# Tote-carrying robot for warehouse picking

**Who needs it and why**
- Warehouse system suppliers need a mobile robot that brings containers to a walking picker and takes them away, so that nobody pushes a trolley.
- They sell it under their own software and sometimes put their own equipment on it.

**What it must do**
- Carry 70 kg of containers and goods, spread evenly over its levels, at 2 m/s.
- Hold two Euro crates (400 x 300 x 220 mm) and six open-front bins (270 deep, 146 high; two 374 wide, four 178 wide), all between 350 and 1,250 mm above the floor.
- Run for 9 hours.
- Show instructions at both ends, on VESA 75 screens.

**Where it works**
- Indoors, on level floors with edges up to 3 mm.
- Passes a 600 mm gap and turns on the spot in a 900 mm aisle.
- No taller than 1,700 mm; at most 120 kg without goods.

**Safety**
- Senses obstacles over at least 200 degrees around its nose.
- Stops within 3 m from full speed and load, even if power fails.
- Emergency stop to ISO 13850, within reach of people standing or kneeling.
- Empty, it withstands a steady 100 N push at the top of its body.

**What it must fit**
- Existing docks: 29 V, 15 A, plug centre 148 mm above the floor.
- Customers' equipment: M5 threads on a 50 mm grid.

**Service**
- One person changes the batteries with hand tools, without dismantling the load carrier.

**Making and cost**
- 1,000 a year; a middle-priced product.
- The maker is a sheet-metal and machining shop with its own assembly. It has no welding line, and the volume does not pay for press tools.

**Design reasoning**

## What the loads ask of the wheels

The robot weighs about 100 kg with empty containers. With 65 kg of goods it weighs 165 kg. A start at 0.8 m/s² takes 165 × 0.8 = 132 N, or 4.0 N m at each of two 121 mm wheels. At 2 m/s they turn at 316 rpm.

The other cases are a 3 mm edge met from rest, a stop without power, and a 100 N push high on an empty robot.

## Turning in the aisle

Two driven wheels on a middle axle, steered by their difference, turn the robot about its centre. The furthest corner is a rear bin, 180 mm out and 336 mm back. It sweeps a circle of 762 mm. An axle 200 mm nearer the nose would leave more room for batteries, but that corner would sweep 1,130 mm and fail the 900 mm aisle.

Four castors carry the frame. Six rigidly mounted wheels would be simpler, but a hollow under a drive wheel would then take away its grip. So each drive wheel hangs on a sprung arm.

## A motor inside the wheel

Between the battery bay's wall and the outer cheek of the wheel bracket there are 84.6 mm. A 40 mm wheel beside a geared motor would leave about 45 mm for motor, gearbox, bearings and arm. A frameless outer-rotor motor inside the wheel needs no gearbox. It gives 4.5 N m lasting and 9 N m peak, so the peak covers starts and rolling drag.

The axle stands still and carries the stator and the wires. Two sealed bearings lie 50.5 mm apart, with the tread's middle between them. The larger is held on the axle by a shoulder and a circlip. The smaller floats against a wave spring, so heat cannot jam the pair. The polyurethane tread is moulded onto a turned steel drum.

## How hard to press the wheels down

The spring pushes with 135 N, 169 mm behind the arm's pivot; the wheel stands 105 mm behind it. That gives 135 × 169 / 105 = 217 N, and about 245 N with the drive's own weight. Stiffer springs would grip better, but would take load from the castors that steady the empty robot.

Braking pulls on the arm below its pivot and unloads the wheel. The pivot is therefore only 40 mm above the floor. In a 1.3 m/s² stop each wheel brakes with 107 N and keeps 245 − 107 × 40/105 = 204 N, so it needs a friction of 0.53.

At a 3 mm edge both front castors climb together. They carry about 565 N, so the climb takes 565 × 14.7/34.5 = 241 N; I estimate 280 N with drag. Peak thrust is 298 N. In reverse the thrust unloads the drive wheels, and at a friction of 0.6 they slip at about 240 N.

## Keeping a tall robot upright

The push acts about 1,360 mm up. The nearest tipping line runs from a drive wheel to a front castor, 166 mm from the centre, so the robot with empty containers tips at 981 × 166/1,360 = 120 N, before the castors' trail and its own lean are counted. Two castors lift well before that. The arms rise only 3 mm to their buffers, so the wide-set drive wheels soon prop a leaning tower.

This also decides the battery. Two sealed lead-acid blocks hold 24 V × 55 Ah = 1,320 Wh against 120 W × 9 h = 1,080 Wh. A lithium pack would save perhaps 22 kg, but the robot would then tip at about 93 N, and it costs more.

## Getting 34 kg of battery out

Lifting the blocks out from above would mean removing deck and tower. Instead, floor pan, rear bulkhead and rear castors form a drawer that rolls out backward, with a roller under its nose. Two jack screws prop the tail meanwhile. A raised jack's hexagon stands in a keyhole of the drawer, so the drawer cannot leave until both jacks are down.

## A frame without welds

Walls, bulkheads and drive brackets are cut by laser, folded and zinc plated, with pressed-in nuts and studs. Most are 3 mm steel; the drive brackets are 4 mm S355. Each bracket carries pivot, spring and both travel stops, so with the skirts off and two leads unplugged, a complete drive comes off after four nuts.

The deck is 8 mm aluminium plate with 73 M5 threads on the 50 mm grid. The tower's feet use the same threads.

## A tower open at both ends

Four corner posts would stand in the picker's way. Two aluminium uprights, 180 x 10 mm, stand at the sides instead, 432 mm apart, so crates and bins are reached from front and rear. Six folded 2.5 mm aluminium trays lie at 417, 697 and 977 mm.

A sideways push of 100 N at the screens' tops puts 100 × 1,146 / 2 = 57 N m into each foot. Through the 4 mm sole's row of holes that is about 160 MPa. The feet are S355, which leaves a margin for knocks.

## Seeing and docking

A scanner on the deck would need 85 mm of height, and only 55 mm lie between the deck and the lowest trays. It hangs upside down below the deck instead, in a slot round the nose, and sweeps 220 degrees. Two depth cameras, one tilted up and one down, share a window below it and watch the space ahead, above and below the flat scan. The docking socket sits under them at 148 mm.

## Skins that come off under the tower

The rounded body, with its slot and recesses, cannot be folded from sheet. Formed sheet would need every window trimmed. Four 3 mm PC-ABS skins are injection moulded; whether 1,000 robots a year carry the tools is still to be shown. They part at a seam ahead of the axle and draw off forward and backward, so their sides have 1 degree of draft. Skirts lap over collars and come off first.

## Stopping without software

Two stop buttons, one on the console and one on the shoulder, open two channels. Either channel drops the relays that feed the motors and puts 1.2 ohm resistors across the windings. These give about 4 N m per wheel at 2 m/s: 132 N, or 0.8 m/s². Held to the end, that stops a full robot in 2.5 m. Fixed resistors alone would fade with speed and need about 5 m, so the motor board bridges them progressively as the wheel slows.

If the power fails, two 22 mF capacitors on each motor board feed the bridging. A board takes 24 × 0.05 = 1.2 W. From 20 down to 10 V the pair gives 0.044 × (20² − 10²) / 2 = 6.6 J, which lasts 5.5 s. The drives are released only once the capacitors hold 20 V. The model shows the boards bare, without bridging or capacitors yet.

## Wires

Battery leads are AWG12 with a 30 A fuse. Motor and encoder leads leave through the hollow axle, with a slack loop at the arm. Tower cables plug into the deck and climb behind the left upright's cover.

## Assembly and service

Walls and front bulkhead are screwed together first, then the drives, the nose and the electronics shelf, which slides in from the rear. Deck, scanner and front collar follow. The battery drawer is wired on the bench and takes one plug. Rear collar, skirts and tower come last.

## Check against the brief

Not yet in the model below: the wider stance, the safety-rated scanner, the cure for reversing over edges, the further stop buttons, and the bridging with its fault check. All five hold up its release.

- **70 kg, 2 m/s:** met by the sums above; trays are designed for 120 N each, and an even load puts 70 × 9.81 / 6 = 114 N on them. The worst, under the rear bins, bears it 156 mm beyond the uprights on two 2.5 x 50 mm cheeks: 114 × 156 / 2,083 = 9 MPa, where the alloy yields at about 160.
- **Containers and heights:** met; they stand from 417 to 1,134 mm.
- **9 hours:** to be tested. It takes 82 % of the batteries' rated capacity, which leaves little for ageing and will shorten their life. Worn to 80 %, they hold 1,056 Wh and miss the 1,080, so larger ones or an earlier change must be worked out.
- **Gap, aisle, height:** met at 511, 762 and 1,505 mm, where 600, 900 and 1,700 are allowed; the wider stance makes the first about 561.
- **Mass:** met at about 100 kg of 120, estimated.
- **3 mm edges:** forward to be tested, with a small margin. Missed in reverse from rest; the robot needs a run-up. At edges marked in its map the controller makes it unasked: it draws 100 mm forward and comes back at 0.2 m/s. The full robot then brings 165 × 0.2² / 2 = 3.3 J, and the missing 280 − 240 = 40 N take at most 40 × 0.0147 = 0.6 J over the climb. A test with full load has to find the lowest speed that is enough, since nothing senses people behind the robot and the run-up can strike someone there. Stalled in the run-up, or in reverse anywhere else, the robot stops and reports it. This stays open: springs that press the drive wheels down harder have to be worked out, with their effect on tipping, and as long as a run-up is needed a sensor must watch the rear.
- **3 m stop:** to be tested. Without power it depends on the bridging working; a fault there stretches the stop toward 5 m, so a way to find one before the robot drives off is needed. The motor boards' capacitors feed it for 5.5 s, longer than the stop's 2 / 0.8 = 2.5 s; the test is to be made with full load and the battery cut off.
- **100 N push:** missed. Castors turned inward and the lean onto the buffers bring the tipping line to about 144 mm. Without its 5 kg of containers the robot weighs 932 N, which leaves 932 × 144/1,360 = 99 N at the console's top and about 89 N at the tops of the screens, 1,505 mm up. Drive wheels and castors must stand 25 mm further out on each side, and the castors also 20 mm nearer the ends, with wider and longer chassis and skins. That brings the line to about 170 mm and the screens' tops to 932 × 170/1,505 = 105 N, to be tested from all sides.
- **200 degrees:** met with 220. The scanner has no safety rating, so protection of people needs its own assessment. A safety-rated one that opens both stop channels must replace it; its field, its room in the slot and its price have to be worked out.
- **ISO 13850:** buttons at about 310 and 1,320 mm; not yet met. Both are on the left, and the lower one is under the 600 mm that the standard recommends as the least, so buttons for people on the right, also kneeling, must be added and their heights settled.
- **Screens, dock, M5 grid:** met with VESA 75 at both ends, a 30 V 20 A socket at 148 mm, and M5 threads 50 mm apart. With the tower standing, 61 threads stay free, with up to 55 mm of height over them.
- **Battery change:** met in layout. Freeing the drawer takes two skins with their screws, one plug, six drawer screws and two jacks; the time is to be tested.
- **Making:** no welds or press tools. Cost is not worked out; it must be before release, moulds included.

There is no holding brake, so the robot creeps on a slope. With only the front trays loaded, I estimate that the rear castors lift at about 1.55 m/s², so the controller limits stops to 1.3.

design.py (build123d, millimetres) builds the pieces and their assembly, and ends with product, the parts list, where each made piece names the folder of its shop programs. Its other words: bodies: what moves as one, the first standing still; joins: how the copies of a body hold; joints: a tree, each at 0 in the pose drawn; stops: copies that meet at the end of a range; rolls: how it runs on the floor; springs: their two ends; order: each copy with the way it comes from, and how far; show: about six seconds of the product at work; along: threaded on before the wire is fixed; carries: the load of its use; yearly: how many are made in a year; spec: the ratings, loads, sizes and flows of such a product; drives: what moves each axis; tools: tool points with their payload; harnesses: wires and cables with their ends, holds and runs, cut to length; tolerances: datums, sizes and fits that matter, by piece. Part 1 of 4:

FILE: design.py
"""Tote-picking mobile robot: a differential-drive base with two sprung hub motors, under a shelf tower with a screen console.

The nose points to -y, +x is the robot's left, and the origin lies on the floor under the middle of the drive axle.
"""
import functools
import math

from build123d import *


SIDES = (1, -1)  # left, right
FRONT, REAR = -1, 1
CLEAR = {2: 2.4, 2.5: 2.9, 3: 3.4, 4: 4.5, 5: 5.5, 6: 6.6}  # clearance holes, by thread
WIDE = {3: 3.8, 4: 5.2, 5: 6.2, 6: 7.2}  # the same across bends
SINK = {3: 6.72, 4: 8.96, 5: 11.2, 6: 13.44}  # ISO 10642 heads
CLINCH = {3: 4.2, 4: 5.4, 5: 6.4, 6: 8.7, 8: 10.5}  # holes for clinch nuts; a clinch stud's hole has the size of its thread
STANDOFF = {3: 4.2, 4: 7.1}  # holes for clinch standoffs
PITCH = {2.5: 0.45, 3: 0.5, 4: 0.7, 5: 0.8, 6: 1, 8: 1.25}
BOARD_T, LEAD_IN = 1.6, 0.5
SLIDE_PLAY = 0.5  # on each side of a folded piece that slides into the bolted frame; its flanges follow their screws by that much

# Skins. A profile lists (inset from the plan outline, height, corner radius).
BASE_R, BASE_HALF, BASE_BLEND, DECK_Z = 279.5, 254, 120, 359
SEAM_Y, SEAM_GAP, BELT_GAP, SKIN_T, SKIN_DRAFT = -46, 1, 0.6, 3, 1  # the side flats lean in from the seam by the draft
SKIRT_Z, BELT_Z, BROW_Z, BROW_X = 33, 218, 240, (128, 143)
SKIN_PROFILE = [(7, SKIRT_Z), (2.5, 66, 120), (0, 200, 600), (0, 342, 50), (3.5, DECK_Z)]
LAP_H, LAP_T = 5, 1.4  # the skirts lap over the collars, so that they come off first
SLOT_Z, SLOT_BACK, SLOT_END = (259.5, 308), -90, (222, 262, -40)  # scanner slot; its back wall runs out to the sides
SLOT_MOUTH = [(-4, 245), (9, 258.5, 6), (24, 265), (24, 302), (3, 308.5, 4), (-4, 322)]
SLOT_ROUND = 78  # the slot runs out round, ahead of the seam
EYE_PROFILE = [(-286, 228), (-257.5, 221), (-263, 178), (-286, 171)]  # camera recess, (y, z)
EYE_WINDOW, EYE_WINDOW_Z = (126, 37), 199.5
EYE_END, EYE_SLANT, EYE_DRAFT = (93, -260), 23, 15  # the recess is a trapezoid
DOCK_WINDOW, DOCK_Z = (56, 40), 148
CHIN_PROFILE = [(-281, 127), (-272.5, 119), (-281, 112)]  # crease under the charging socket
SKIRT_SCREW_X, SKIRT_SCREW_Z, SKIRT_SEAT_Y, SKIRT_POST, WELL_FLOOR = 42, 76, 265, 18, 2.5
COLLAR_SCREW_X, COLLAR_SCREW_Z, COLLAR_SEAT_Y = 70, 288, 260
FACET_AT, FACET_TURN, FACET_LEAN = (249, -20, DECK_Z), 19, 20  # the flat on each shoulder
FACET_WINDOW = [(19, -19, 5), (251, -19, 5), (140, -122, 24)]
RIM_DRAFT, RIM_SPAN = 2.5, (-5, 255)
VENT, VENT_PITCH, VENTS = (60, 5.5), 8.5, 7
FAN_AT, OUTLETS, ISOLATOR_AT = (0, 311), [(s * 100, 160) for s in SIDES], (0, 150)

# Deck
DECK_T, DECK_INSET, DECK_GRID = 8, 7, 50
DECK_HOLES = [(i * DECK_GRID, j * DECK_GRID) for i in range(-4, 5) for j in (range(-3, 2) if abs(i) == 4 else range(-4, 5))]  # 73 x M5
DECK_SCREW_X, DECK_SCREW_Y = 165, (-172, 162)
LIGHT_Y, LENS, LENS_T = -253, (112, 22), 2
LIGHT_WELL, LIGHT_WELL_DEEP, LIGHT_BOARD = (106, 16), 6.5, (96, 13)
LIGHT_PLUG_X, LIGHT_PLUG_HOLE = 42, 12
DECK_PORT, DECK_PORT_X = (13, 56), 235  # cable way into the left upright

# Uprights. Their pieces are drawn about the middle of the inner face, x outward.
MAST_X, MAST_Y, MAST_W, MAST_T, MAST_R, MAST_TOP = 216, -45, 180, 10, 2, 1360  # the round edges lead the trays in
COVER_W, COVER_CROWN, COVER_H, COVER_T, COVER_RIB = 172, 84, 28, 2, 5
COVER_Z = DECK_Z + 1  # the collars draw off under it
COVER_SCREW_Y, COVER_SCREW_Z = 68, (380, 440, 660, 912, 1170, 1300, 1336)
GLOW_X, GLOW_Z, GLOW_R, GLOW_T = (14, 33), (412, 1336), 5.5, 2  # light slots in the cover's two walls
STRIP_W, STRIP_T, STRIP_SCREW_Z = 60, 1.5, (437, 659, 912, 1169, 1331)
FOOT_T, FOOT_TOP, FOOT_SOLE = 4, 560, 80
FOOT_SCREWS = [(y, z) for y in (-45, 45) for z in (470, 540)]
GUSSET_T, GUSSET_Z, GUSSET_WINDOW = 3, (1162, 1272), (46, 50, 1218)
GUSSET_SCREWS = [(-77, 1183), (-77, 1218), (49, 1203), (49, 1245)]
KNEE = ((18, 1190), (52, 1260))  # how far the knee reaches in at its foot and at its top
BAR, BAR_Y, BAR_Z, BAR_THREAD = 20, 77, 1200, 18
PAN_SCREWS = [(-21, y) for y in (-50, 50)]
MAST_PORT, MAST_PORT_Z = 24, 1316  # cable way into the console

# Trays
LEVELS, TRAY_T, TRAY_END, TRAY_LIP = (417, 697, 977), 2.5, 303, 16
CHEEK_H, CHEEK_SCREW_Y, CHEEK_SCREW_Z = 50, (18, 78), 25
TRAY_WINDOW, TRAY_WINDOW_X = 46, (-130, -65, 0, 65, 130)
BACK_STOP_Y, BACK_STOP_HALF = 34, 180  # a lip between the front and the rear bins
LOW_TRAY_HALF, LOW_TRAY_LIP, LOW_TRAY_SCREW_X, LOW_TRAY_SCREW_Y = 211.5, 24, 192, (45, 135)
DRIVER_SLOT = (12, 22)  # the key reaches the deck's screws through the low trays
BEARER_T, BEARER_HALF, BEARER_Z, BEARER_SCREW_Y, BEARER_SCREW_Z = 3, 244, 367, (-55, 55), 388
LEDGE_T, LEDGE_W, LEDGE_H, KNOB_Y, KNOB_DROP = 3, 28, 38, 78, 25

# Console. Each end lists the y of its nose.
CONSOLE_T, CONSOLE_Z, NOSE_HALF = 2, 1272, 140
NOSE_Y, NOSE_Z, NOSE_CHAMFER, NOSE_DEEP = {FRONT: -287, REAR: 303}, (1297, 1331), 30, 34
SCREEN_LEAN, BEZEL_T, FRAME, FRAME_DEEP, FRAME_LIP, FRAME_TAB = 4, 2.5, (270, 172), 29, 20, (84, 23)
SCREEN, SCREEN_FOOT, DISPLAY, VESA, VESA_Z = (258, 166, 23), 5, (222, 128), 75, 90  # VESA 75, M4
FRAME_SLIT, FRAME_SLIT_Z = (20, 3), 45
CONSOLE_STOP_AT = (71, 1321)  # along the left front cheek from the upright, and height
STOP_HOLE = 16.2
FRAME_SCREWS, SCREEN_PORT, SCREEN_PORT_Z = [(s * x, 9) for s in SIDES for x in (82, 120)], (24, 11), 15
STAY_X, STAY_SCREWS = (31, 136), [(s * 90, y - end * 46) for end, y in NOSE_Y.items() for s in SIDES]
SERVICE_PORT, SERVICE_PORT_AT, SERVICE_SCREWS, SERVICE_CAP_H = (24, 44), (165, 1324), 52, 10
TOP_PLUG, TOP_PLUG_AT = 30, (128, 0)
READER_WINDOW, READER_SCREWS = (28, 14), 44
HUB, HUB_AT, HUB_SCREWS = (60, 80, 26), (-30, 40), 94
CONSOLE_BOARD, CONSOLE_BOARD_AT = (70, 50), (70, -75)

# Containers
CRATE = (396, 296, 220)  # Euro module 400 x 300
BIN_DEEP, BIN_H, BIN_WIDE, BIN_NARROW = 270, 146, 374, 178
BIN_BACKS = {"wide front": -17, "wide rear": -6, "narrow front": -35, "narrow rear": 66}

# Hub motor, drawn along its axle
TRACK, WHEEL_D, TREAD_W = 375, 121, 40
AXLE_Z = WHEEL_D / 2
DRUM_D, DRUM_BORE, DRUM_SPAN, DRUM_PCD, DRUM_THREAD = 109, 95, (10, 62.5), 102, 8
FLANGE_X = TRACK / 2 + TREAD_W / 2 + DRUM_SPAN[0]
FLANGE_D, FLANGE_T, FLANGE_PCD, AXLE_BORE, AXLE_BORE_DEEP = 44, 5, 34, 10, 56
BIG_BEARING, BIG_AT, SMALL_BEARING, SMALL_AT = (20, 32, 7), 8, (17, 30, 7), 58.5  # 6804 and 6903, with C3 play
RING_GRIP, RING_SLIDE = 0.025, 0.015  # both outer rings turn, and stay tight in warm covers; both inner rings stand and slide on, and that of the 6903 floats
AXLE_END, RING_LAND, RING_RELIEF = 65, 2, 0.6
CLIP_GROOVE, CLIP_T = (19, 1.3), 1.2  # DIN 471
WAVE_D, WAVE_BORE, WAVE_T, WAVE_H = 21, 17.3, 0.3, 1.5  # it preloads both bearings
SHIM_D, SHIM_T = 24, 0.5  # DIN 988, the wave washer's seat
SHIM_AT = SMALL_AT - WAVE_H - SHIM_T
LID_GAP, LID_SPIGOT, LID_HUB, CLOSED_LID_T = 1.5, 2.5, 40, 5
CARRIER_D, CARRIER_CUP, CARRIER_BORE, CARRIER_SPAN = 60, 47, 18, (20, 36, 47)
KEY, KEY_AT, KEY_DEEP = (4, 10), 42, 2.5  # DIN 6885
KEYWAY_TOP = CARRIER_BORE / 2 + KEY[0] - KEY_DEEP + 0.3
STATOR_D, STACK, END_TURNS, AIR_GAP, STATOR_SLOTS, POLES = 88, (22, 50), 5, 0.5, 18, 20
AXLE_GROMMET_BORE, AXLE_GROMMET_SPAN = 5, (2, 10)  # it squeezes the motor's leads
WIRE_WINDOW, SENSOR_WINDOW, PHASE_WINDOW = 7, (21, 35), (46, 56)
SENSOR_BOARD, SENSOR_PCD, SENSOR_THREAD = (60, 25), 53.5, 6
CODE_RING, SENSOR_R = (46, 5), 25.5  # the ring has the motor's poles; 1 mm off its rim, a round field of 55 mT turns in the sensor once for each pair

# Suspension. The low pivot keeps load on a braking wheel; the short bump travel lets the wheels, which stand wider than the castors, prop the tower early
ARM_L, PIVOT_Z, BUMP, DROOP = 105, 40, 1.7, -8  # degrees: the wheel rises 3 and falls 15
PIVOT = (-ARM_L, PIVOT_Z)
ARM_X, ARM_T, ARM_BOSS, ARM_EYE, ARM_PORT, ARM_THREAD, TAIL_Z = 221, 15, 28, 15, 20, 10, 90
ARM_WEB = 2 * (ARM_X - FLANGE_X)
PIVOT_D, BUSH, SLEEVE_D, SLEEVE_SEAT, PIVOT_PLAY, PIVOT_THREAD = 12, (14, 12, 20, 1), 24, 20, 0.3, 12
KEEPER_L, KEEPER_W = 20, 18
WELL_T, WELL_X, WELL_END, ROOF_Z = 4, 230.6, 106, 142
WELL_STUDS = [(-80, 100), *[(y, 122) for y in (-80, -52, 85)]]
SPRING_Y, SPRING_D, SPRING_WIRE, SPRING_COILS, SPRING_FREE, SEAT_T, SEAT_H = 64, 24, 2.5, 9.5, 84, 2, 8  # 135 N, which gives 245 N under the wheel
SPRING_L = ROOF_Z + WELL_T - TAIL_Z - 2 * SEAT_T
CAP, CAP_SCREWS = (28, 60), 42
BUMP_BUFFER, BUMP_Y, DROOP_BUFFER, DROOP_Y, LIP_Z = (20, 20, 6), 20, (15, 10, 4), 87, 35  # diameter, height, thread

# Chassis
FRAME_T, LIGHT_T, WALL_X, WALL_END = 3, 2, 143, {FRONT: -222, REAR: 203}
FLARE, FLARE_L, FLARE_Z = 20, 18, ((42, 96), (116, 300))  # lead-ins: the walls' rear edges turn out, and two skis on the pan's nose turn up
PAN_Z, PAN_RIM, SKI_X, SKI_Y = 28, 54, (122, 135), -113
SILL_W, SILL_FALL = 20, 1  # the sills fall to the rear, so the drawer enters with 4 to spare, and its nose comes up to height only as it goes home
DRAWER_SCREWS = [(x, 135) for x in (-48, 0, 48)]
BATTERY, BATTERY_X, PAD_T, POST_AT = (138, 229, 210), 69.5, 3, (39.5, 85)  # 22NF case, M6 posts
BATTERY_Z = PAN_Z + FRAME_T + PAD_T
BATTERY_TOP = BATTERY_Z + BATTERY[2]
BOOT_D, BOOT_H, BOOT_SNOUT = 21, 11, (12, 20)
CLAMP_AT, CLAMP_W, CLAMP_L, CLAMP_SCREWS = (94, 132), 60, 70, 36
FOAM_T, FOAM_FITTED = 10, 7.5  # squeezed by 25%, which takes up the batteries' height
CLAMP_Z = BATTERY_TOP + FOAM_FITTED
BATTERY_PAD, CLAMP_PAD, PAD_R = (2 * WALL_X - 16, BATTERY[1] - 8), (CLAMP_W - 8, 44), 4
BULKHEAD_Y, BULKHEAD_TOP, BULKHEAD_SCREW_Y, BULKHEAD_SCREW_Z = 116, 235, 134, (130, 220)
BAY_VENTS = {FRONT: (-100, -70, 70, 100), REAR: (-100, -70, 20, 50)}
CASTOR_AT = {FRONT: (89, -189), REAR: (106, 180)}  # they swivel between battery bay and skirt; the front pair stands far ahead, for stops under a load on the front trays
CASTOR_H, CASTOR_D, CASTOR_W, CASTOR_TRAIL, CASTOR_PLATE, CASTOR_HOLES = 100, 75, 25, 20, (60, 60, 2.5), (48, 48)
WING, WING_SCREW = [(190, 138, 4), (190, 186, 5), (172, WALL_END[REAR])], (160, 195)  # where the rear castors' shelf bears under a wall's foot
TOE_X, TOE_Y = 102, -152  # the wall's front foot, which turns in over the front castors' shelf
ROLLER_Y, ROLLER_LIFT, ROLLER_H, ROLLER_D, ROLLER_W, ROLLER_PLATE, ROLLER_HOLES = -154, 8, 69, 50, 18, (60, 60, 2), (43, 43)  # under the drawer's nose, off the floor while it is home
JACK_AT, JACK_TAB, JACK_TAB_Z, JACK_WINDOW_TOP = (174, 168), (44, 40), 136, 215
JACK_FLATS, JACK_LEG, JACK_THREAD, JACK_RELIEF, JACK_NUT_H = 13, 97, (8, 48), (6.2, 2.5), 5.5
JACK_GUIDE, JACK_KEYHOLE = 16, (17, 10)  # only a jack's thread passes the neck of the drawer's keyhole, and it is there only when the jack stands on the floor
JACK_Z = JACK_TAB_Z - JACK_NUT_H - JACK_LEG
SHELF_Z, SHELF_END, SHELF_SCREWS, BATTERY_PORT = 272, 207, [(y, 261) for y in (-60, 60, 170)], (-50, 222)
GROMMET, GROMMET_Z, GROMMET_Y = (30, 24, 34), 305, {1: (-20, 140), -1: (60, 140)}
SPEAKER_AT, SPEAKER, SPEAKER_HOLES, AERIAL_AT = (-175, 195), 52, 42, (-62, 300)
TAIL_T, TAIL_W, NOSE_W = 4, 76, 104
TAIL_Y, TAIL_SCREWS, NOSE_SCREWS = 236, [(s * 25, 213) for s in SIDES], [(s * 35, -195) for s in SIDES]
FAN, FAN_Y, FAN_HOLES, ISOLATOR_HOLES, FUSE_AT, FUSE_HOLES, FUSE_STUDS = (60, 25), 246, 50, 56, (92, 175), 62, 30
SHELF_TIES = {"charge": (-116, 10, "v"), "dock": (-122, 95, "v"), "tower": (120, 40, "v"), "drive": (0, 210, "u")}
WALL_TIES = {1: {"rear": (90, 280, "u"), "middle": (60, 328, "u"), "front": (-80, 328, "u")}, -1: {"rear": (90, 280, "u"), "middle": (-5, 280, "u")}}
NOSE_TIES = {"charge": (-22, 196, "v"), "left camera": (46, 212, "v"), "right camera": (-46, 212, "v"), "left speaker": (85, 222, "v"), "right speaker": (-85, 222, "v")}
LEG_TIE, ROOF_TIE, TAIL_TIE = (-99, 105, "v"), (190, -65, "v"), (-30, 205, "v")
DECK_TAPE = (120, -172)  # it holds the deck light's wires over the scanner's bridge

# Sensors and electronics
LIDAR_Y, LIDAR_HOLE, LIDAR_W, LIDAR_Z, LIDAR_SCREWS = -235, 54, 60, (265, 311.5, 350), [(s * 25.5, 323) for s in SIDES]
CRADLE_Z, CRADLE_W, LEVEL_SCREWS = (313, 329), 106, [(-45, -188), (45, -188), (45, -143)]  # a turn of the first rolls the scanner 0.45 degrees, a turn of the last pitches it 0.9
BRIDGE_Y, BRIDGE_Z, BRIDGE_SCREWS = (-197, -133), (324, 345), [(-189, 336), (-141, 336)]
FILLER_Z, FILLER_SCREWS = (264, 307.5), [(s * 15, COLLAR_SCREW_Z) for s in SIDES]
CAMERA, CAMERA_HOLES, CAMERAS, NOSE_PLATE_Y = (90, 25, 25), 45, ((-253, 189, 25), (-247, 213, -25)), -237  # y and z of each face, and its tilt; both look through one window
DOCK, DOCK_MOUTH, DOCK_HOLES = (54, 36, 36), 20, 68
PANEL_GAP, PANEL_SCREWS = 0.3, [(DECK_SCREW_X, y) for y in (45, 85, 125)]
BASE_STOP_AT, PANEL_USB_AT, PANEL_LAN_AT, PANEL_BUTTON_AT, PANEL_SOCKET = (137, -52), (-92, -42), (-135, -48), (-180, -44), 22
COMPUTER, COMPUTER_Y, COMPUTER_HOLES = (150, 100, 44), 30, (120, 114)
MAIN_BOARD, MAIN_Y, MOTOR_BOARD, MOTOR_BOARD_Z, BOARD_EDGE, BOARD_LIFT = (210, 96), 150, (150, 76), 217, 4.5, 10
LAN_JACK_AT, LAN_JACK_PEGS = (-54, -29.5), (-3, 11.4)
CAMERA_PORTS = [(s * 105, -45) for s in SIDES]
LIDAR_PLUG_X, LIDAR_PLUG_Y, POST_H, LUG_T = 11, 50, 2, 1
ISOLATOR_DEEP, ISOLATOR_POSTS, FUSE_H, SPEAKER_DEEP, PANEL_DEEP, READER_DEEP = 26, 22, 16, 28, 22, 30
STOP_TABS, STOP_H, STOP_DEEP, STOP_TRAVEL = (8.8, 13.3), 26, 34, 4
SOCKET_PLATE, SOCKET_PLATE_HOLES, LIGHT_STRIP_Y, LIGHT_STRIP_Z = (17, 76), 66, 28, (420, 1280)
TOWER_PLUG, TOWER_PLUG_Y, TOWER_PLUG_Z, TOWER_PLUG_EARS, TOWER_PLUG_CUT = (6.85, 12.85), 14.5, (-7.4, 9.5), (3.8, 16.6), ((7.1, 13.9), (4.1, 16.9))  # Micro-Fit 3.0 panel plug and its cut-out
TOWER_USB, TOWER_USB_Y, TOWER_USB_HOLES, TOWER_USB_CUT = (10, 29, 24), -12, 22, (7.5, 13)  # USB type C panel socket


# ---------------------------------------------------------------- features used throughout

CUT, KEEP = Mode.SUBTRACT, Mode.INTERSECT
X, Y, Z = Vector(1, 0, 0), Vector(0, 1, 0), Vector(0, 0, 1)


def sin(degrees):
    return math.sin(math.radians(degrees))


def cos(degrees):
    return math.cos(math.radians(degrees))


def tan(degrees):
    return math.tan(math.radians(degrees))


def across(axis, at):
    """The sketch plane square to an axis, and the axis' direction. Points are (y, z) for "X", (x, z) for "Y", (x, y) for "Z"; a Plane stands for itself."""
    if axis == "Y":
        return Plane.XZ.offset(-at), Y
    plane = Plane.YZ if axis == "X" else Plane.XY if axis == "Z" else axis
    return plane.offset(at), plane.z_dir


def outline(points):
    """A polygon; a third number rounds that corner."""
    turn = sum(a[0] * b[1] - a[1] * b[0] for a, b in zip(points, [*points[1:], points[0]]))
    with BuildSketch() as sketch:
        Polygon(*[p[:2] for p in (points if turn > 0 else points[::-1])], align=None)
        for p in points:
            if len(p) > 2 and p[2]:
                fillet(sketch.vertices().sort_by_distance((p[0], p[1], 0))[0], p[2])
    return sketch.face()


def rect(u0, u1, v0, v1, r=0):
    return [(u0, v0, r), (u1, v0, r), (u1, v1, r), (u0, v1, r)]


def pane(size, at=(0, 0), r=0):
    return rect(at[0] - size[0] / 2, at[0] + size[0] / 2, at[1] - size[1] / 2, at[1] + size[1] / 2, r)


def both_sides(half):
    """An outline from its half at positive u."""
    return [*half, *[(-p[0], *p[1:]) for p in half[::-1]]]


def grid(du, dv, at=(0, 0)):
    return [(at[0] + i * du / 2, at[1] + j * dv / 2) for i in SIDES for j in SIDES]


def prism(axis, points, span, mode=Mode.ADD):
    """An outline extruded between two places along the axis."""
    plane, way = across(axis, min(span))
    extrude(plane * outline(points), amount=max(span) - min(span), dir=way, mode=mode)


def rounds(axis, centres, d, span, mode=Mode.ADD):
    plane, way = across(axis, min(span))
    extrude([plane * Pos(u, v) * Face(Wire.make_circle(d / 2)) for u, v in centres], amount=max(span) - min(span), dir=way, mode=mode)


def holes(axis, centres, d, span):
    rounds(axis, centres, d, span, CUT)


def slots(axis, centres, size, span, mode=CUT):
    """Round-ended slots, long in the larger of their two sizes."""
    plane, way = across(axis, min(span))
    with BuildSketch() as sketch:
        with Locations(*centres):
            SlotOverall(max(size), min(size), rotation=0 if size[0] > size[1] else 90)
    extrude([plane * face for face in sketch.faces()], amount=max(span) - min(span), dir=way, mode=mode)


def cones(axis, centres, d0, d1, span, mode=Mode.ADD):
    """Cones that are d0 across at span[0] and d1 at span[1]."""
    plane, way = across(axis, span[0])
    way = way * math.copysign(1, span[1] - span[0])
    add([Solid.make_cone(d0 / 2, d1 / 2, abs(span[1] - span[0]), Plane(plane.from_local_coords(c), plane.x_dir, way)) for c in centres], mode=mode)


def countersunk(axis, centres, thread, face, back):
    """Through holes for countersunk screws whose heads lie flush in the face."""
    holes(axis, centres, CLEAR[thread], (face, back))
    cones(axis, centres, SINK[thread], CLEAR[thread], (face, face + math.copysign((SINK[thread] - CLEAR[thread]) / 2, back - face)), CUT)


def turned(profile, mode=Mode.ADD):
    """A profile of (diameter, z, corner radius) revolved about z."""
    revolve(Plane.XZ * outline([(p[0] / 2, *p[1:]) for p in profile]), Axis.Z, mode=mode)


def shifted(line, t):
    """An open line moved t to its left, with its corner radii."""
    points = [Vector(p[0], p[1]) for p in line]
    ways = [(b - a).normalized() for a, b in zip(points, points[1:])]
    out = []
    for p, given, a, b in zip(points, line, [ways[0], *ways], [*ways, ways[-1]]):
        q = p + Z.cross(a + b) * (t / (1 + a.dot(b)))
        out.append((q.X, q.Y, given[2] - t * math.copysign(1, a.cross(b).Z)) if len(given) > 2 else (q.X, q.Y))
    return out


def fold(axis, line, t, span):
    """Sheet folded along a line of corner points, with the metal on the line's left (on its right if t is negative). Inside radius: one thickness."""
    face = [line[0]]
    for a, b, c in zip(line, line[1:], line[2:]):
        turn = (b[0] - a[0]) * (c[1] - b[1]) - (b[1] - a[1]) * (c[0] - b[0])
        face.append((*b, abs(t) * (2 if turn * t > 0 else 1)))
    face.append(line[-1])
    prism(axis, face + shifted(face, t)[::-1], span)


def tie_slots(axis, places, span):
    """Two slots with a bridge between them for each cable tie: (u, v, "u" or "v" for the way the cable runs)."""
    for u, v, way in places:
        slots(axis, [(u, v + s * 5) if way == "u" else (u + s * 5, v) for s in SIDES], (7, 4) if way == "u" else (4, 7), span)


def polar(d, count, start=0):
    return [(d / 2 * cos(start + 360 * k / count), d / 2 * sin(start + 360 * k / count)) for k in range(count)]


def tapped(axis, centres, thread, face, deep):
    """Blind threads, deep into the face along the axis, with the tap drill three pitches further."""
    holes(axis, centres, thread, (face, face + deep))
    holes(axis, centres, thread - PITCH[thread], (face, face + deep + math.copysign(3 * PITCH[thread], deep)))


def board_holes(size, at=(0, 0)):
    return grid(size[0] - 2 * BOARD_EDGE, size[1] - 2 * BOARD_EDGE, at) + ([(at[0], at[1] + s * (size[1] / 2 - BOARD_EDGE)) for s in SIDES] if size[0] > 150 else [])


def handed(side):
    if side < 0:
        mirror(about=Plane.YZ, mode=Mode.REPLACE)


def facing(point, way):
    """The place of a screw or other round part whose +z points that way."""
    return Plane(point, z_dir=way).location


# ---------------------------------------------------------------- skins: moulded halves that draw off along y from the seam

def facet(side):
    """The plane of a shoulder flat: z outward, y up its slope, x level (rearward on the left, forward on the right)."""
    normal = (side * cos(FACET_TURN) * cos(FACET_LEAN), sin(FACET_TURN) * cos(FACET_LEAN), sin(FACET_LEAN))
    return Plane((side * FACET_AT[0], *FACET_AT[1:]), (-sin(FACET_TURN), side * cos(FACET_TURN), 0), normal)


def half_plan(end, inset=0):
    """One half of the base from above, running 20 past the seam."""
    with BuildSketch() as plan:
        Circle(BASE_R - inset, mode=Mode.ADD)
        add(outline(both_sides([(BASE_HALF - inset - run * tan(SKIN_DRAFT), SEAM_Y + end * run) for run in (-20, 340)])), mode=KEEP)
        fillet(plan.vertices().sort_by(Axis.Y)[::-end][:2], BASE_BLEND - inset)
    return plan.face()


def band(end, profile):
    """A closed profile swept round one half of the plan."""
    edges = half_plan(end).edges()
    path = Wire(edges.sort_by(Axis.Y)[::end][1:])
    inward = Z.cross(path % 0) * -math.copysign(1, Z.cross(path % 0).X * (path @ 0).X)
    return Solid.sweep(Plane(path @ 0, inward, inward.cross(Z)) * outline(profile), path)


@functools.cache
def hull(end, wall=0):
    """The solid body of one half of the base, or the room inside a wall of that thickness."""
    (foot, z0), first, *middle, last, (top, z1) = SKIN_PROFILE
    over = 32  # it runs on above and below the skins
    line = [(foot + (foot - first[0]) * over / (first[1] - z0), z0 - over), first, *middle, last, (top + (top - last[0]) * over / (z1 - last[1]), z1 + over)]
    line = [(p[0] + wall, *p[1:]) for p in line]
    with BuildPart() as body:
        add(band(end, [*line, (60, z1 + over), (60, z0 - over)]))
        extrude(Pos(0, 0, z0 - over) * half_plan(end, 50), amount=z1 - z0 + 2 * over, dir=Z)
        prism("Z", rect(-300, 300, SEAM_Y - end * 10, SEAM_Y - end * 40), (0, 400), CUT)
        if end == REAR:
            for side in SIDES:
                split(bisect_by=facet(side).offset(-wall), keep=Keep.BOTTOM)
    return body.part


@functools.cache
def scanner_slot(wall=0):
    back, (x0, x1, y1) = SLOT_BACK + 50, SLOT_END
    rise = (back + 290) * tan(SKIN_DRAFT)
    with BuildPart() as slot:
        prism("X", [(-290, SLOT_Z[0] - wall), (back, SLOT_Z[0] + rise - wall), (back, SLOT_Z[1] - rise + wall), (-290, SLOT_Z[1] + wall)], (-270, 270))
        add(band(FRONT, shifted(SLOT_MOUTH, -wall)))
        prism("Z", [*shifted([(-x1, y1), (-x0, SLOT_BACK, 20), (x0, SLOT_BACK, 20), (x1, y1)], wall), (280, -300), (-280, -300)], (200, 350), KEEP)
        slots("X", [(SEAM_Y - 2 - 150, (SLOT_MOUTH[0][1] + SLOT_MOUTH[-1][1]) / 2)], (300 + 2 * wall, SLOT_ROUND + 2 * wall), (-280, 280), KEEP)
    return slot.part


@functools.cache
def nose_recess(eye, wall=0):
    """The hollow round the cameras, or the crease under the charging socket."""
    line = shifted(EYE_PROFILE if eye else CHIN_PROFILE, wall)
    with BuildPart() as recess:
        prism("X", [*line, (-300, line[-1][1]), (-300, line[0][1])], (-125, 125))
        for side in SIDES if eye else ():
            normal = (side * cos(EYE_SLANT) * cos(EYE_DRAFT), sin(EYE_DRAFT), -sin(EYE_SLANT) * cos(EYE_DRAFT))
            split(bisect_by=Plane((side * EYE_END[0], EYE_END[1], EYE_WINDOW_Z), z_dir=normal).offset(wall), keep=Keep.BOTTOM)
    return recess.part


@functools.cache
def skin_body(end, upper, wall=0):
    """The hull with the hollows that a skirt or a collar shows."""
    with BuildPart() as body:
        add(hull(end, wall))
        if end == FRONT and upper:
            add(scanner_slot(wall), mode=CUT)
        elif end == FRONT:
            add([nose_recess(eye, wall) for eye in (True, False)], mode=CUT)
    return body.part


def below_belt(lift):
    """All that lies under the line between skirt and collar, raised by lift."""
    line = shifted([(-300, BELT_Z), (-BROW_X[1], BELT_Z, 6), (-BROW_X[0], BROW_Z, 7), (BROW_X[0], BROW_Z, 7), (BROW_X[1], BELT_Z, 6), (300, BELT_Z)], lift)
    with BuildPart() as below:
        prism("Y", [*line, (300, 0), (-300, 0)], (-300, -100))
        prism("Y", rect(-300, 300, 0, BELT_Z + lift), (-100, 300))
    return below.part


def skin_screws(end, upper):
    x, z = (COLLAR_SCREW_X, COLLAR_SCREW_Z) if upper else (SKIRT_SCREW_X, SKIRT_SCREW_Z)
    return [(side * x, z) for side in SIDES]


def drafted_window(size, at, r, end):
    """An opening that narrows by two degrees toward the inside."""
    loft([across("Y", end * y)[0] * outline(pane((size[0] + g, size[1] + g), at, r + g / 2)) for y, g in ((235, -0.9), (290, 1))])


@functools.cache
def skin_openings(end, upper):
    """Windows and screw wells, as the steel of the mould's cavity that forms them."""
    screws = skin_screws(end, upper)
    with BuildPart() as steel:
        if end == FRONT and upper:
            rounds("Y", screws, WIDE[4], (SLOT_BACK - 2, SLOT_BACK + SKIN_T))
            prism("Y", rect(-LIDAR_HOLE / 2, LIDAR_HOLE / 2, FILLER_Z[0] - SLIDE_PLAY, SLOT_Z[1]), (SLOT_BACK, SLOT_BACK + SKIN_T))  # the scanner's head passes here as the collar draws off
        else:
            seat = COLLAR_SEAT_Y if upper else SKIRT_SEAT_Y
            rounds("Y", screws, WIDE[4], (end * seat, end * (seat + 4)))
            cones("Y", screws, 8.6, 9.6, (end * (seat + WELL_FLOOR), end * 290))
        if end == FRONT and not upper:
            drafted_window(EYE_WINDOW, (0, EYE_WINDOW_Z), 7, end)
            drafted_window(DOCK_WINDOW, (0, DOCK_Z), 3, end)
        if end == REAR:  # air comes in through the collar and leaves through the skirt
            for x, z in [FAN_AT] if upper else OUTLETS:
                for k in range(VENTS):
                    drafted_window(VENT, (x, z + (k - (VENTS - 1) / 2) * VENT_PITCH), 2, end)
        if end == REAR and not upper:
            cones("Y", [ISOLATOR_AT], 49, 51, (235, 290))
    return steel.part


@functools.cache
def skin_lap(end, upper):
    """The half of the wall that the other skin takes at the belt line."""
    with BuildPart() as lap:
        if upper:
            add(below_belt(BELT_GAP))
            add(hull(end, SKIN_T - LAP_T), mode=CUT)
        else:
            add(hull(end, LAP_T))
            add(below_belt(-LAP_H - BELT_GAP), mode=CUT)
    return lap.part


@functools.cache
def skin(end, upper):
    with BuildPart() as bosses:
        seat = COLLAR_SEAT_Y if upper else SKIRT_SEAT_Y
        cones("Y", skin_screws(end, upper), 13, 14, (end * seat, end * 290))
        add(hull(end, SKIN_T / 2), mode=KEEP)
    with BuildPart() as shell:
        add(skin_body(end, upper))
        add(skin_body(end, upper, SKIN_T), mode=CUT)
        prism("Z", rect(-300, 300, SEAM_Y + end * SEAM_GAP / 2, end * 300), (SKIRT_Z, DECK_Z), KEEP)
        add(below_belt(-LAP_H if upper else 0), mode=CUT if upper else KEEP)
        add(skin_lap(end, upper), mode=CUT)
        if end == REAR or not upper:
            add(bosses.part)
        if end == REAR and upper:  # the rim over each flat falls inward for draft
            for side in SIDES:
                rim = Plane(facet(side).origin, facet(side).x_dir.cross(Z), -facet(side).x_dir)
                prism(rim, [(0, 0), (-4, 0), (-4, -4 * tan(RIM_DRAFT))], [-side * u for u in RIM_SPAN], CUT)
        if not upper:  # one screw on each side holds both skirts, in a notch of each
            holes("X", [(SEAM_Y, SKIRT_SCREW_Z)], CLEAR[4], (-300, 300))
    return shell.part


def collar_slides(end, under=0):
    """The side cores of a collar's mould, each with its way out; those of the windows may be ground under size."""
    cores = []
    for side in SIDES[:1] if end == FRONT else SIDES:
        with BuildPart() as core:
            if end == FRONT:
                span, widths = (SLOT_Z[1] - 4, DECK_Z + 62), (LIDAR_HOLE, LIDAR_HOLE + 4)
                cones("Z", [(0, LIDAR_Y)], *widths, span)
                loft([across("Z", z)[0] * outline(rect(-w / 2, w / 2, LIDAR_Y, SLOT_BACK + SKIN_T + 1 + (w - LIDAR_HOLE) / 2)) for z, w in zip(span, widths)])
            else:
                edge = outline([(side * u, v, r) for u, v, r in FACET_WINDOW]).outer_wire()
                window = facet(side) * Face(edge.offset_2d(-under) if under else edge)
                extrude(window, amount=SKIN_T / facet(1).z_dir.X, dir=-side * X)
                extrude(window, amount=160, dir=side * X)
        cores.append((core.part, "+Z" if end == FRONT else "+X" if side > 0 else "-X"))
    return cores


def make_skirt(end):
    with BuildPart() as skirt:
        add(skin(end, False))
        add(skin_openings(end, False), mode=CUT)
    return skirt.part


def make_collar(end):
    with BuildPart() as collar:
        add(skin(end, True))
        add(skin_openings(end, True), mode=CUT)
        for core, _ in collar_slides(end):
            add(core, mode=CUT)
    return collar.part


def make_front_skirt():
    return make_skirt(FRONT)


def make_rear_skirt():
    return make_skirt(REAR)


def make_front_collar():
    return make_collar(FRONT)


def make_rear_collar():
    return make_collar(REAR)


def make_deck():
    under = DECK_Z - DECK_T
    with BuildPart() as deck:
        with BuildSketch(Plane.XY.offset(under)) as plan:
            for end in (FRONT, REAR):
                add(half_plan(end, DECK_INSET) & outline(rect(-300, 300, SEAM_Y, end * 300)))
            edge = shifted([(FACET_AT[0] - run * sin(FACET_TURN), FACET_AT[1] + run * cos(FACET_TURN)) for run in (-50, 320)], SKIN_T + 0.7)
            for side in SIDES:
                add(outline([(side * x, y) for x, y in [*edge, (300, 300)]]), mode=CUT)
        extrude(amount=DECK_T, dir=Z)
        holes("Z", DECK_HOLES, 5, (under, DECK_Z))
        countersunk("Z", [(side * DECK_SCREW_X, y) for side in SIDES for y in DECK_SCREW_Y], 6, DECK_Z, under)
        slots("Z", [(0, LIGHT_Y)], LENS, (DECK_Z - LENS_T, DECK_Z))
        slots("Z", [(0, LIGHT_Y)], LIGHT_WELL, (DECK_Z - LIGHT_WELL_DEEP, DECK_Z))
        holes("Z", [(LIGHT_PLUG_X, LIGHT_Y)], LIGHT_PLUG_HOLE, (under, DECK_Z))
        slots("Z", [(DECK_PORT_X, MAST_Y)], DECK_PORT, (under, DECK_Z))
        holes("Z", [(DECK_PORT_X, MAST_Y + s * SOCKET_PLATE_HOLES / 2) for s in SIDES], 3, (under, DECK_Z))
    return deck.part


def make_socket_plate():
    """It lies over the deck's cable way, and holds the tower's two sockets."""
    span = (0, LIGHT_T)
    with BuildPart() as plate:
        prism("Z", pane(SOCKET_PLATE, r=4), span)
        for size in TOWER_PLUG_CUT:
            prism("Z", pane(size, (0, TOWER_PLUG_Y)), span, CUT)
        prism("Z", pane(TOWER_USB_CUT, (0, TOWER_USB_Y), 1), span, CUT)
        holes("Z", [(0, y + s * apart / 2) for y, apart in ((0, SOCKET_PLATE_HOLES), (TOWER_USB_Y, TOWER_USB_HOLES)) for s in SIDES], CLEAR[3], span)
    return plate.part


def make_light_lens():
    with BuildPart() as lens:
        slots("Z", [(0, 0)], (LENS[0] - 0.6, LENS[1] - 0.4), (0, LENS_T), Mode.ADD)
    return lens.part


# ---------------------------------------------------------------- hub motor

def make_axle():
    big, small, (groove, groove_w) = BIG_BEARING[0] - RING_SLIDE, SMALL_BEARING[0] - RING_SLIDE, CLIP_GROOVE
    clip, seat, end = BIG_AT + BIG_BEARING[2], CARRIER_BORE + 0.04, AXLE_END  # the carrier is pressed on
    flange, shoulder = FLANGE_D - 0.04, BIG_BEARING[0] + 3.5
    with BuildPart() as axle:
        turned([(AXLE_BORE + 3, 0), (flange - 1, 0), (flange, 0.5), (flange, FLANGE_T), (shoulder, FLANGE_T), (shoulder, BIG_AT), (big, BIG_AT),
                (big, clip), (groove, clip), (groove, clip + groove_w), (big, clip + groove_w), (big, CARRIER_SPAN[1] - 0.3), (big - 0.6, CARRIER_SPAN[1]),
                (seat, CARRIER_SPAN[1]), (seat, SHIM_AT), (small, SHIM_AT), (small, end - 0.5), (small - 1, end), (0, end),
                (0, AXLE_BORE_DEEP + AXLE_BORE / 2 * tan(20)), (AXLE_BORE, AXLE_BORE_DEEP), (AXLE_BORE, 1.5)])
        holes("Z", polar(FLANGE_PCD, 4, 45), 5, (0, FLANGE_T))
        for (z0, z1), way in ((SENSOR_WINDOW, 1), (PHASE_WINDOW, -1)):
            slots("Y", [(0, (z0 + z1) / 2)], (WIRE_WINDOW, z1 - z0), (0, way * big))
        slots("X", [(0, KEY_AT)], KEY, (CARRIER_BORE / 2 - KEY_DEEP, big))
    return axle.part


def make_stator_carrier():
    (z0, z1, z2), seat = CARRIER_SPAN, CARRIER_D - 0.05  # the stator is bonded
    with BuildPart() as carrier:
        turned([(CARRIER_CUP, z0), (CARRIER_D + 1.6, z0), (CARRIER_D + 1.6, STACK[0]), (seat, STACK[0]), (seat, z2 - 0.5), (seat - 1, z2),
                (CARRIER_BORE, z2), (CARRIER_BORE, z1 + 0.4), (CARRIER_BORE + 0.8, z1), (CARRIER_CUP, z1)])
        prism("Z", rect(0, KEYWAY_TOP, -KEY[0] / 2, KEY[0] / 2), (z1, z2), CUT)
        tapped("Z", polar(SENSOR_PCD, 3, 30), 2.5, z0, SENSOR_THREAD)
    return carrier.part


def make_drum():
    z0, z1 = DRUM_SPAN
    with BuildPart() as drum:
        turned([(DRUM_BORE + 1, z0), (DRUM_D, z0), (DRUM_D, z1), (DRUM_BORE + 1, z1), (DRUM_BORE, z1 - 0.5), (DRUM_BORE, z0 + 0.5)])
        tapped("Z", polar(DRUM_PCD, 6), 3, z0, DRUM_THREAD)
        tapped("Z", polar(DRUM_PCD, 6), 3, z1, -DRUM_THREAD)
    return drum.part


def make_tread():
    z0 = DRUM_SPAN[0]
    with BuildPart() as tread:
        turned([(DRUM_D, z0), (WHEEL_D - 0.8, z0, 3), (WHEEL_D, z0 + TREAD_W / 2), (WHEEL_D - 0.8, z0 + TREAD_W, 3), (DRUM_D, z0 + TREAD_W)])
    return tread.part


def make_open_end_cover():
    face, joint, spigot, seat = FLANGE_T + LID_GAP, DRUM_SPAN[0], DRUM_BORE - 0.04, BIG_BEARING[1] - RING_GRIP
    step, top, hub = joint + LID_SPIGOT, BIG_AT + BIG_BEARING[2] + 0.5, LID_HUB - 0.05
    with BuildPart() as cover:
        turned([(BIG_BEARING[1] - 3, face), (DRUM_D + 2, face), (DRUM_D + 3, face + 0.5), (DRUM_D + 3, joint), (spigot, joint), (spigot, step - 0.5), (spigot - 1, step), (hub, step), (hub, top - 0.5), (hub - 1, top),
                (seat + 1, top), (seat, top - 0.5), (seat, BIG_AT), (BIG_BEARING[1] - 3, BIG_AT)])
        countersunk("Z", polar(DRUM_PCD, 6), 3, face, joint)
    return cover.part


def make_closed_end_cover():
    joint, spigot, seat = DRUM_SPAN[1], DRUM_BORE - 0.04, SMALL_BEARING[1] - RING_GRIP
    face, step, floor, top = joint + CLOSED_LID_T, joint - LID_SPIGOT, SMALL_AT + SMALL_BEARING[2], SMALL_AT - 0.5
    relief = SMALL_BEARING[1] - 2 * RING_LAND
    with BuildPart() as cover:
        turned([(0, face), (DRUM_D + 2, face), (DRUM_D + 3, face - 0.5), (DRUM_D + 3, joint), (spigot, joint), (spigot, step + 0.5), (spigot - 1, step), (LID_HUB, step), (LID_HUB, top),
                (seat + 1, top), (seat, top + 0.5), (seat, floor), (relief, floor), (relief, floor + RING_RELIEF), (0, floor + RING_RELIEF)])
        countersunk("Z", polar(DRUM_PCD, 6), 3, face, joint)
    return cover.part


def make_stator():
    with BuildPart() as stator:
        turned(rect(CARRIER_D, STATOR_D, *STACK))
        with Locations((0, 0, sum(STACK) / 2)):
            with PolarLocations(STATOR_D / 2, STATOR_SLOTS):  # slot openings
                Box(4, 2, STACK[1] - STACK[0], mode=CUT)
            with PolarLocations(CARRIER_D / 2 + 6, STATOR_SLOTS, 180 / STATOR_SLOTS):  # one coil on each tooth
                Box(10, 10, STACK[1] - STACK[0] + 2 * END_TURNS)
    return stator.part


def make_magnet_ring():
    with BuildPart() as ring:
        turned(rect(STATOR_D + 2 * AIR_GAP, DRUM_BORE - 0.06, *STACK))
        with Locations((0, 0, sum(STACK) / 2)):
            with PolarLocations(STATOR_D / 2, POLES):
                Box(5, 1.2, STACK[1] - STACK[0], mode=CUT)
    return ring.part


def make_tube(bore, d, z0, z1):
    with BuildPart() as tube:
        turned(rect(bore, d, z0, z1))
    return tube.part


def make_axle_grommet():
    return make_tube(AXLE_GROMMET_BORE, AXLE_BORE, *AXLE_GROMMET_SPAN)


def make_inner_ring(bearing):
    bore, d, wide = bearing
    return make_tube(bore, bore + 0.32 * (d - bore), 0, wide)


def make_outer_ring(bearing):
    bore, d, wide = bearing
    seal, land = bore + 0.32 * (d - bore) + 0.2, d - 0.32 * (d - bore)
    with BuildPart() as ring:
        turned([(seal, 0.3), (land, 0.3), (land, 0), (d, 0), (d, wide), (land, wide), (land, wide - 0.3), (seal, wide - 0.3)])
    return ring.part


def make_circlip():
    with BuildPart() as clip:
        turned(rect(CLIP_GROOVE[0], CLIP_GROOVE[0] + 4.2, 0, CLIP_T))
        prism("Z", rect(-1, 1, -20, 0), (0, CLIP_T), CUT)
    return clip.part


def waved_circle(radius):
    turns = [math.radians(10 * i) for i in range(36)]
    wave = (WAVE_H - WAVE_T) / 2
    return Edge.make_spline([(radius * math.cos(a), radius * math.sin(a), wave + wave * math.cos(3 * a)) for a in turns], periodic=True)


def make_wave_washer():
    with BuildPart() as washer:
        sheet = Face.make_surface_from_curves(waved_circle(WAVE_BORE / 2), waved_circle(WAVE_D / 2))  # the waved underside
        extrude(sheet, amount=WAVE_T, dir=(0, 0, 1))
    return washer.part


def make_key():
    with BuildPart() as key:
        slots("X", [(0, KEY_AT)], KEY, (CARRIER_BORE / 2 - KEY_DEEP, CARRIER_BORE / 2 - KEY_DEEP + KEY[0]), Mode.ADD)
    return key.part


# ---------------------------------------------------------------- suspension

def unswung(y, z, angle):
    """The point of the arm, from its axle, that comes to (y, z) when the arm has swung by that angle."""
    p = Vector(PIVOT) + (Vector(y, z) - Vector(PIVOT)).rotate(Axis.Z, -angle)
    return p.X, p.Y - AXLE_Z


def arm_outline():
    """x runs rearward from the axle, and y up. The horn and the tail's underside each meet their buffer squarely."""
    eye, tail = PIVOT_Z - AXLE_Z, TAIL_Z - AXLE_Z
    heel = [unswung(y, LIP_Z + DROOP_BUFFER[1], DROOP) for y in (40, DROOP_Y + 8)]
    horn = [unswung(BUMP_Y + s * 13, ROOF_Z - BUMP_BUFFER[1], BUMP) for s in SIDES]
    return [(-ARM_L - ARM_EYE, eye - ARM_EYE - 1, ARM_EYE - 2), (ARM_BOSS - 6, -ARM_BOSS, 24), (*heel[0], 12), (*heel[1], 3), (heel[1][0], tail, 3),
            (horn[0][0] + 8, tail, 6), (*horn[0], 3), (*horn[1], 3), (-12, ARM_BOSS, 20), (-ARM_L - ARM_EYE, eye + ARM_EYE - 3, ARM_EYE - 2)]


def make_swing_arm():
    """It serves both sides: the inner of its two pilots takes the axle's flange, and the outer one the screws' heads."""
    half, eye = ARM_T / 2, (-ARM_L, PIVOT_Z - AXLE_Z)
    with BuildPart() as arm:
        prism("Z", arm_outline(), (-half, half))
        holes("Z", [(0, 0)], ARM_PORT, (-half, half))
        holes("Z", [eye], SLEEVE_SEAT, (-half, half))
        holes("Z", polar(FLANGE_PCD, 4, 45), CLEAR[5], (-half, half))
        for s in SIDES:
            holes("Z", [(0, 0)], FLANGE_D, (s * ARM_WEB / 2, s * half))
            for at, d in (((0, 0), FLANGE_D), (eye, SLEEVE_SEAT)):
                cones("Z", [at], d + 2 * LEAD_IN, d, (s * half, s * (half - LEAD_IN)), CUT)
        tapped("Y", [(SPRING_Y, 0)], 5, TAIL_Z - AXLE_Z, -ARM_THREAD)
    return arm.part


def pivot_span():
    """Between the bracket's two cheeks."""
    return WELL_X - WALL_X - FRAME_T - WELL_T


def pivot_length():
    return pivot_span() + 2 * WELL_T - PIVOT_PLAY

def make_pivot_sleeve():
    """z = 0 is the shoulder that bears on the arm; the seat is pressed in."""
    short = WELL_X - ARM_X + ARM_T / 2 - BUSH[3] - PIVOT_PLAY
    long, seat, bore = pivot_span() - 2 * (BUSH[3] + PIVOT_PLAY) - short, SLEEVE_SEAT + 0.04, BUSH[0]
    with BuildPart() as sleeve:
        turned([(bore + 1, -short), (seat - 1, -short), (seat, 0.5 - short), (seat, 0), (SLEEVE_D, 0), (SLEEVE_D, long - 0.5), (SLEEVE_D - 1, long), (bore + 1, long), (bore, long - 0.5), (bore, 0.5 - short)])
    return sleeve.part


def make_pivot_shaft():
    """It slides in from outside, through both cheeks."""
    d, length = PIVOT_D - 0.05, pivot_length()
    with BuildPart() as shaft:
        turned([(0, 0), (d - 1, 0), (d, 0.5), (d, length - 0.5), (d - 1, length), (0, length)])
        tapped("Z", [(0, 0)], 6, 0, PIVOT_THREAD)
    return shaft.part


def make_pivot_keeper():
    """It keeps the shaft from sliding and turning."""
    with BuildPart() as keeper:
        prism("Z", pane((KEEPER_L + KEEPER_W, KEEPER_W), (KEEPER_L / 2, 0), 6), (0, LIGHT_T))
        holes("Z", [(0, 0)], CLEAR[6], (0, LIGHT_T))
        holes("Z", [(KEEPER_L, 0)], CLEAR[4], (0, LIGHT_T))
    return keeper.part


def make_pivot_bush():
    d, length, flange, t = BUSH
    with BuildPart() as bush:
        turned([(PIVOT_D, t - length), (d, t - length), (d, 0), (flange, 0), (flange, t), (PIVOT_D, t)])
    return bush.part


def make_spring_seat():
    spigot = SPRING_D - 2 * SPRING_WIRE - 0.6
    with BuildPart() as seat:
        turned([(5, 0), (SPRING_D, 0), (SPRING_D, SEAT_T), (spigot, SEAT_T), (spigot, SEAT_H - 2), (spigot - 2, SEAT_H), (5, SEAT_H)])
    return seat.part


def make_suspension_spring():
    return make_tube(SPRING_D - 2 * SPRING_WIRE, SPRING_D, 0, SPRING_L)


def make_spring_cap():
    """The spring drops in slack through the bracket's roof; with the arm hanging, the cap's two screws draw it down by 8."""
    with BuildPart() as cap:
        prism("Z", pane(CAP, r=6), (0, FRAME_T))
        holes("Z", [(0, k * CAP_SCREWS / 2) for k in (-1, 0, 1)], CLEAR[5], (0, FRAME_T))
    return cap.part


def make_drive_bracket(side):
    """A wheel well that carries pivot, spring and both stops, so that the drive comes out as one unit after four nuts."""
    t, wall, top = WELL_T, WALL_X + FRAME_T, ROOF_Z + WELL_T
    out, knee, arch, hem, low, bend = WELL_X + t, ROOF_Z - 10, ROOF_Z - 16, WELL_STUDS[1][1] - 12, PIVOT_Z - 14, 2 * t + 1
    front, leg, ear, rear, stop = -ARM_L - 14, WELL_STUDS[0][0] - 8, WELL_STUDS[0][0] + 12, WELL_END - bend, (ARM_X - 15, ARM_X + 15)
    web = (PIVOT_Z + 24, top - bend)
    cheek = [(front + 12, web[1]), (front + 12, web[0] - 6, 2), (front, web[0] - 12, 6), (front, low, 12)]
    with BuildPart() as bracket:
        fold("Y", [(wall, knee), (wall, top), (out - bend, top)], -t, (ear + 3, rear))
        prism("X", [(ear + 3, knee), (ear + 3, hem, 6), (-40, hem, 6), (-36, arch, 12), (36, arch, 12), (40, hem, 6), (rear, hem, 6), (rear, knee)], (wall, wall + t))
        fold("X", [(ear + 3, top), (front, top), (front, web[1])], t, (wall + bend, out - bend))
        fold("Z", [(wall, front + 12), (wall, front), (out, front), (out, front + 12)], t, web)  # a channel, whose two cheeks hold the pivot square
        prism("X", [*cheek, (12 - ARM_L, low, 12), (ear, WELL_STUDS[0][1] - 12, 10), (ear, web[1], 4)], (wall, wall + t))
        prism("X", [*cheek, (KEEPER_L - ARM_L + 6, low, 12), (SEAM_Y + 10, SKIRT_SCREW_Z - 8, 6), (SEAM_Y + 10, SKIRT_SCREW_Z + 10, 6), (leg, SKIRT_SCREW_Z + 10, 4), (leg, web[1], 4)], (WELL_X, out))
        prism("Z", [(stop[0], 0), (ARM_X + 19, 0, 8), (ARM_X + 19, rear, 3), (stop[0], rear)], (ROOF_Z, top))  # over spring and bump buffer
        fold("X", [(rear - 4, top), (WELL_END, top), (WELL_END, LIP_Z - t), (DROOP_Y - 8, LIP_Z - t)], -t, stop)
        holes("X", [PIVOT], PIVOT_D, (wall, out))  # reamed in line after folding
        holes("X", [(KEEPER_L - ARM_L, PIVOT_Z)], 4, (WELL_X, out))
        holes("X", WELL_STUDS, WIDE[6], (wall, wall + t))
        holes("X", [(SEAM_Y, SKIRT_SCREW_Z)], STANDOFF[4], (WELL_X, out))
        holes("Z", [(ARM_X, SPRING_Y)], SPRING_D + 1.5, (ROOF_Z, top))
        holes("Z", [(ARM_X, SPRING_Y + s * CAP_SCREWS / 2) for s in SIDES], CLINCH[5], (ROOF_Z, top))
        holes("Z", [(ARM_X, BUMP_Y)], CLEAR[BUMP_BUFFER[2]], (ROOF_Z, top))
        holes("Z", [(ARM_X, DROOP_Y)], CLEAR[DROOP_BUFFER[2]], (LIP_Z - t, LIP_Z))
        tie_slots("X", [LEG_TIE], (WELL_X, out))
        tie_slots("Z", [ROOF_TIE], (ROOF_Z, top))
        handed(side)
    return bracket.part


def make_left_drive_bracket():
    return make_drive_bracket(1)


def make_right_drive_bracket():
    return make_drive_bracket(-1)


def make_buffer(d, high, thread):
    with BuildPart() as buffer:
        turned([(thread, 0), (d, 0), (d, high, 1), (0, high), (0, thread + 2), (thread, thread + 2)])
    return buffer.part


def make_castor_plate():
    w, d, t = CASTOR_PLATE
    with BuildPart() as plate:
        prism("Z", pane((w, d), r=6), (-t, 0))
        holes("Z", grid(*CASTOR_HOLES), CLEAR[6], (-t, 0))
        turned([(0, -t), (30, -t), (38, -6.5), (9, -6.5), (9, -13.7), (13, -13.7), (9, -16), (0, -16)])  # upper race and king pin
    return plate.part


def make_castor_fork():
    axle, half = (CASTOR_TRAIL, CASTOR_D / 2 - CASTOR_H), CASTOR_W / 2 + 5
    with BuildPart() as fork:
        fold("Y", both_sides([(half, -CASTOR_H), (half, -11)]), 2.5, (-40, 40))
        prism("X", [(-20, -11), (-20, -20), (axle[0] - 6, axle[1] - 9, 8), (axle[0] + 10, axle[1] - 9, 8), (20, -11)], (-half, half), KEEP)
        turned([(0, -11), (40, -11), (38, -6.8), (0, -6.8)])
        holes("Z", [(0, 0)], 9.2, (-14, 0))
        rounds("X", [axle], 6, (-half, half))
        for s in SIDES:
            rounds("X", [axle], 10, (s * half, s * (half + 3)))
    return fork.part


def make_castor_wheel(d, wide):
    half = wide / 2
    side = [(6.2, half + 2.3), (16, half + 2.3), (16, 5), (d - 18, 5), (d - 16, half), (d, half, 5)]
    with BuildPart() as wheel:
        turned(side + [(p[0], -p[1], *p[2:]) for p in side[::-1]])
    return wheel.part


def make_roller_bracket():
    (w, d, t), axle, half = ROLLER_PLATE, ROLLER_D / 2 - ROLLER_H, ROLLER_W / 2 + 2.5
    with BuildPart() as bracket:
        prism("Z", pane((w, d), r=5), (-t, 0))
        holes("Z", grid(*ROLLER_HOLES), CLEAR[6], (-t, 0))
        for s in SIDES:
            prism("X", both_sides([(17, -t), (7, axle - 8, 6)]), (s * half, s * (half + t)))
            rounds("X", [(0, axle)], 10, (s * (half + t), s * (half + t + 3)))
        rounds("X", [(0, axle)], 6, (-half, half))
    return bracket.part


# ---------------------------------------------------------------- chassis

def castor_holes(side, end):
    return grid(*CASTOR_HOLES, (side * CASTOR_AT[end][0], CASTOR_AT[end][1]))


def make_floor_pan():
    """With the rear bulkhead it forms a drawer, which rolls out backward on the rear castors and on the roller under its nose."""
    t, half, side, tongue = FRAME_T, BULKHEAD_Y + FRAME_T, WALL_X - SLIDE_PLAY, (-75, 75)
    seat, beak = ROLLER_LIFT + ROLLER_H, ROLLER_PLATE[0] / 2 + 2
    with BuildPart() as pan:
        fold("Y", both_sides([(side, PAN_RIM), (side, PAN_Z)]), -t, (9 - half, half - 9))
        for end, x in ((FRONT, SKI_X[0] - 4), (REAR, side - 9)):
            fold("X", [(end * half, PAN_RIM), (end * half, PAN_Z), (0, PAN_Z)], -end * t, (-x, x))
        for s in SIDES:
            fold("X", [(SKI_Y - FLARE_L * cos(FLARE), PAN_Z + FLARE_L * sin(FLARE)), (SKI_Y, PAN_Z), (0, PAN_Z)], t, [s * x for x in SKI_X])
        fold("X", [(-BULKHEAD_Y, PAN_RIM), (-BULKHEAD_Y, seat + t), (ROLLER_Y - beak, seat + t)], t, (-beak, beak))
        holes("Z", grid(*ROLLER_HOLES, (0, ROLLER_Y)), CLEAR[6], (seat, seat + t))
        fold("X", [(BULKHEAD_Y, PAN_RIM), (BULKHEAD_Y, CASTOR_H), (DRAWER_SCREWS[0][1] + 12, CASTOR_H)], -t, tongue)
        holes("Z", DRAWER_SCREWS, CLINCH[6], (CASTOR_H - t, CASTOR_H))
    return pan.part


def make_jack_screw():
    """It props the tail while the drawer is out. Raised, its shoulder is locked against its nut, and its hexagon bars the drawer."""
    (d, long), (neck, relief) = JACK_THREAD, JACK_RELIEF
    top = JACK_LEG + long
    with BuildPart() as jack:
        prism("Z", polar(JACK_FLATS / cos(30), 6), (0, top))
        turned([(0, 0), (JACK_FLATS - 1, 0), (JACK_FLATS + 3, 2), (JACK_FLATS + 3, JACK_LEG - 2), (JACK_FLATS - 1, JACK_LEG), (neck, JACK_LEG), (neck, JACK_LEG + relief), (d, JACK_LEG + relief),
                (d, top - 1), (d - 2, top), (0, top)], KEEP)
    return jack.part


def make_pad(size, t):
    with BuildPart() as pad:
        prism("Z", pane(size, r=PAD_R), (0, t))
    return pad.part


def make_battery_pad():
    return make_pad(BATTERY_PAD, PAD_T)


def make_clamp_pad():
    return make_pad(CLAMP_PAD, FOAM_T)
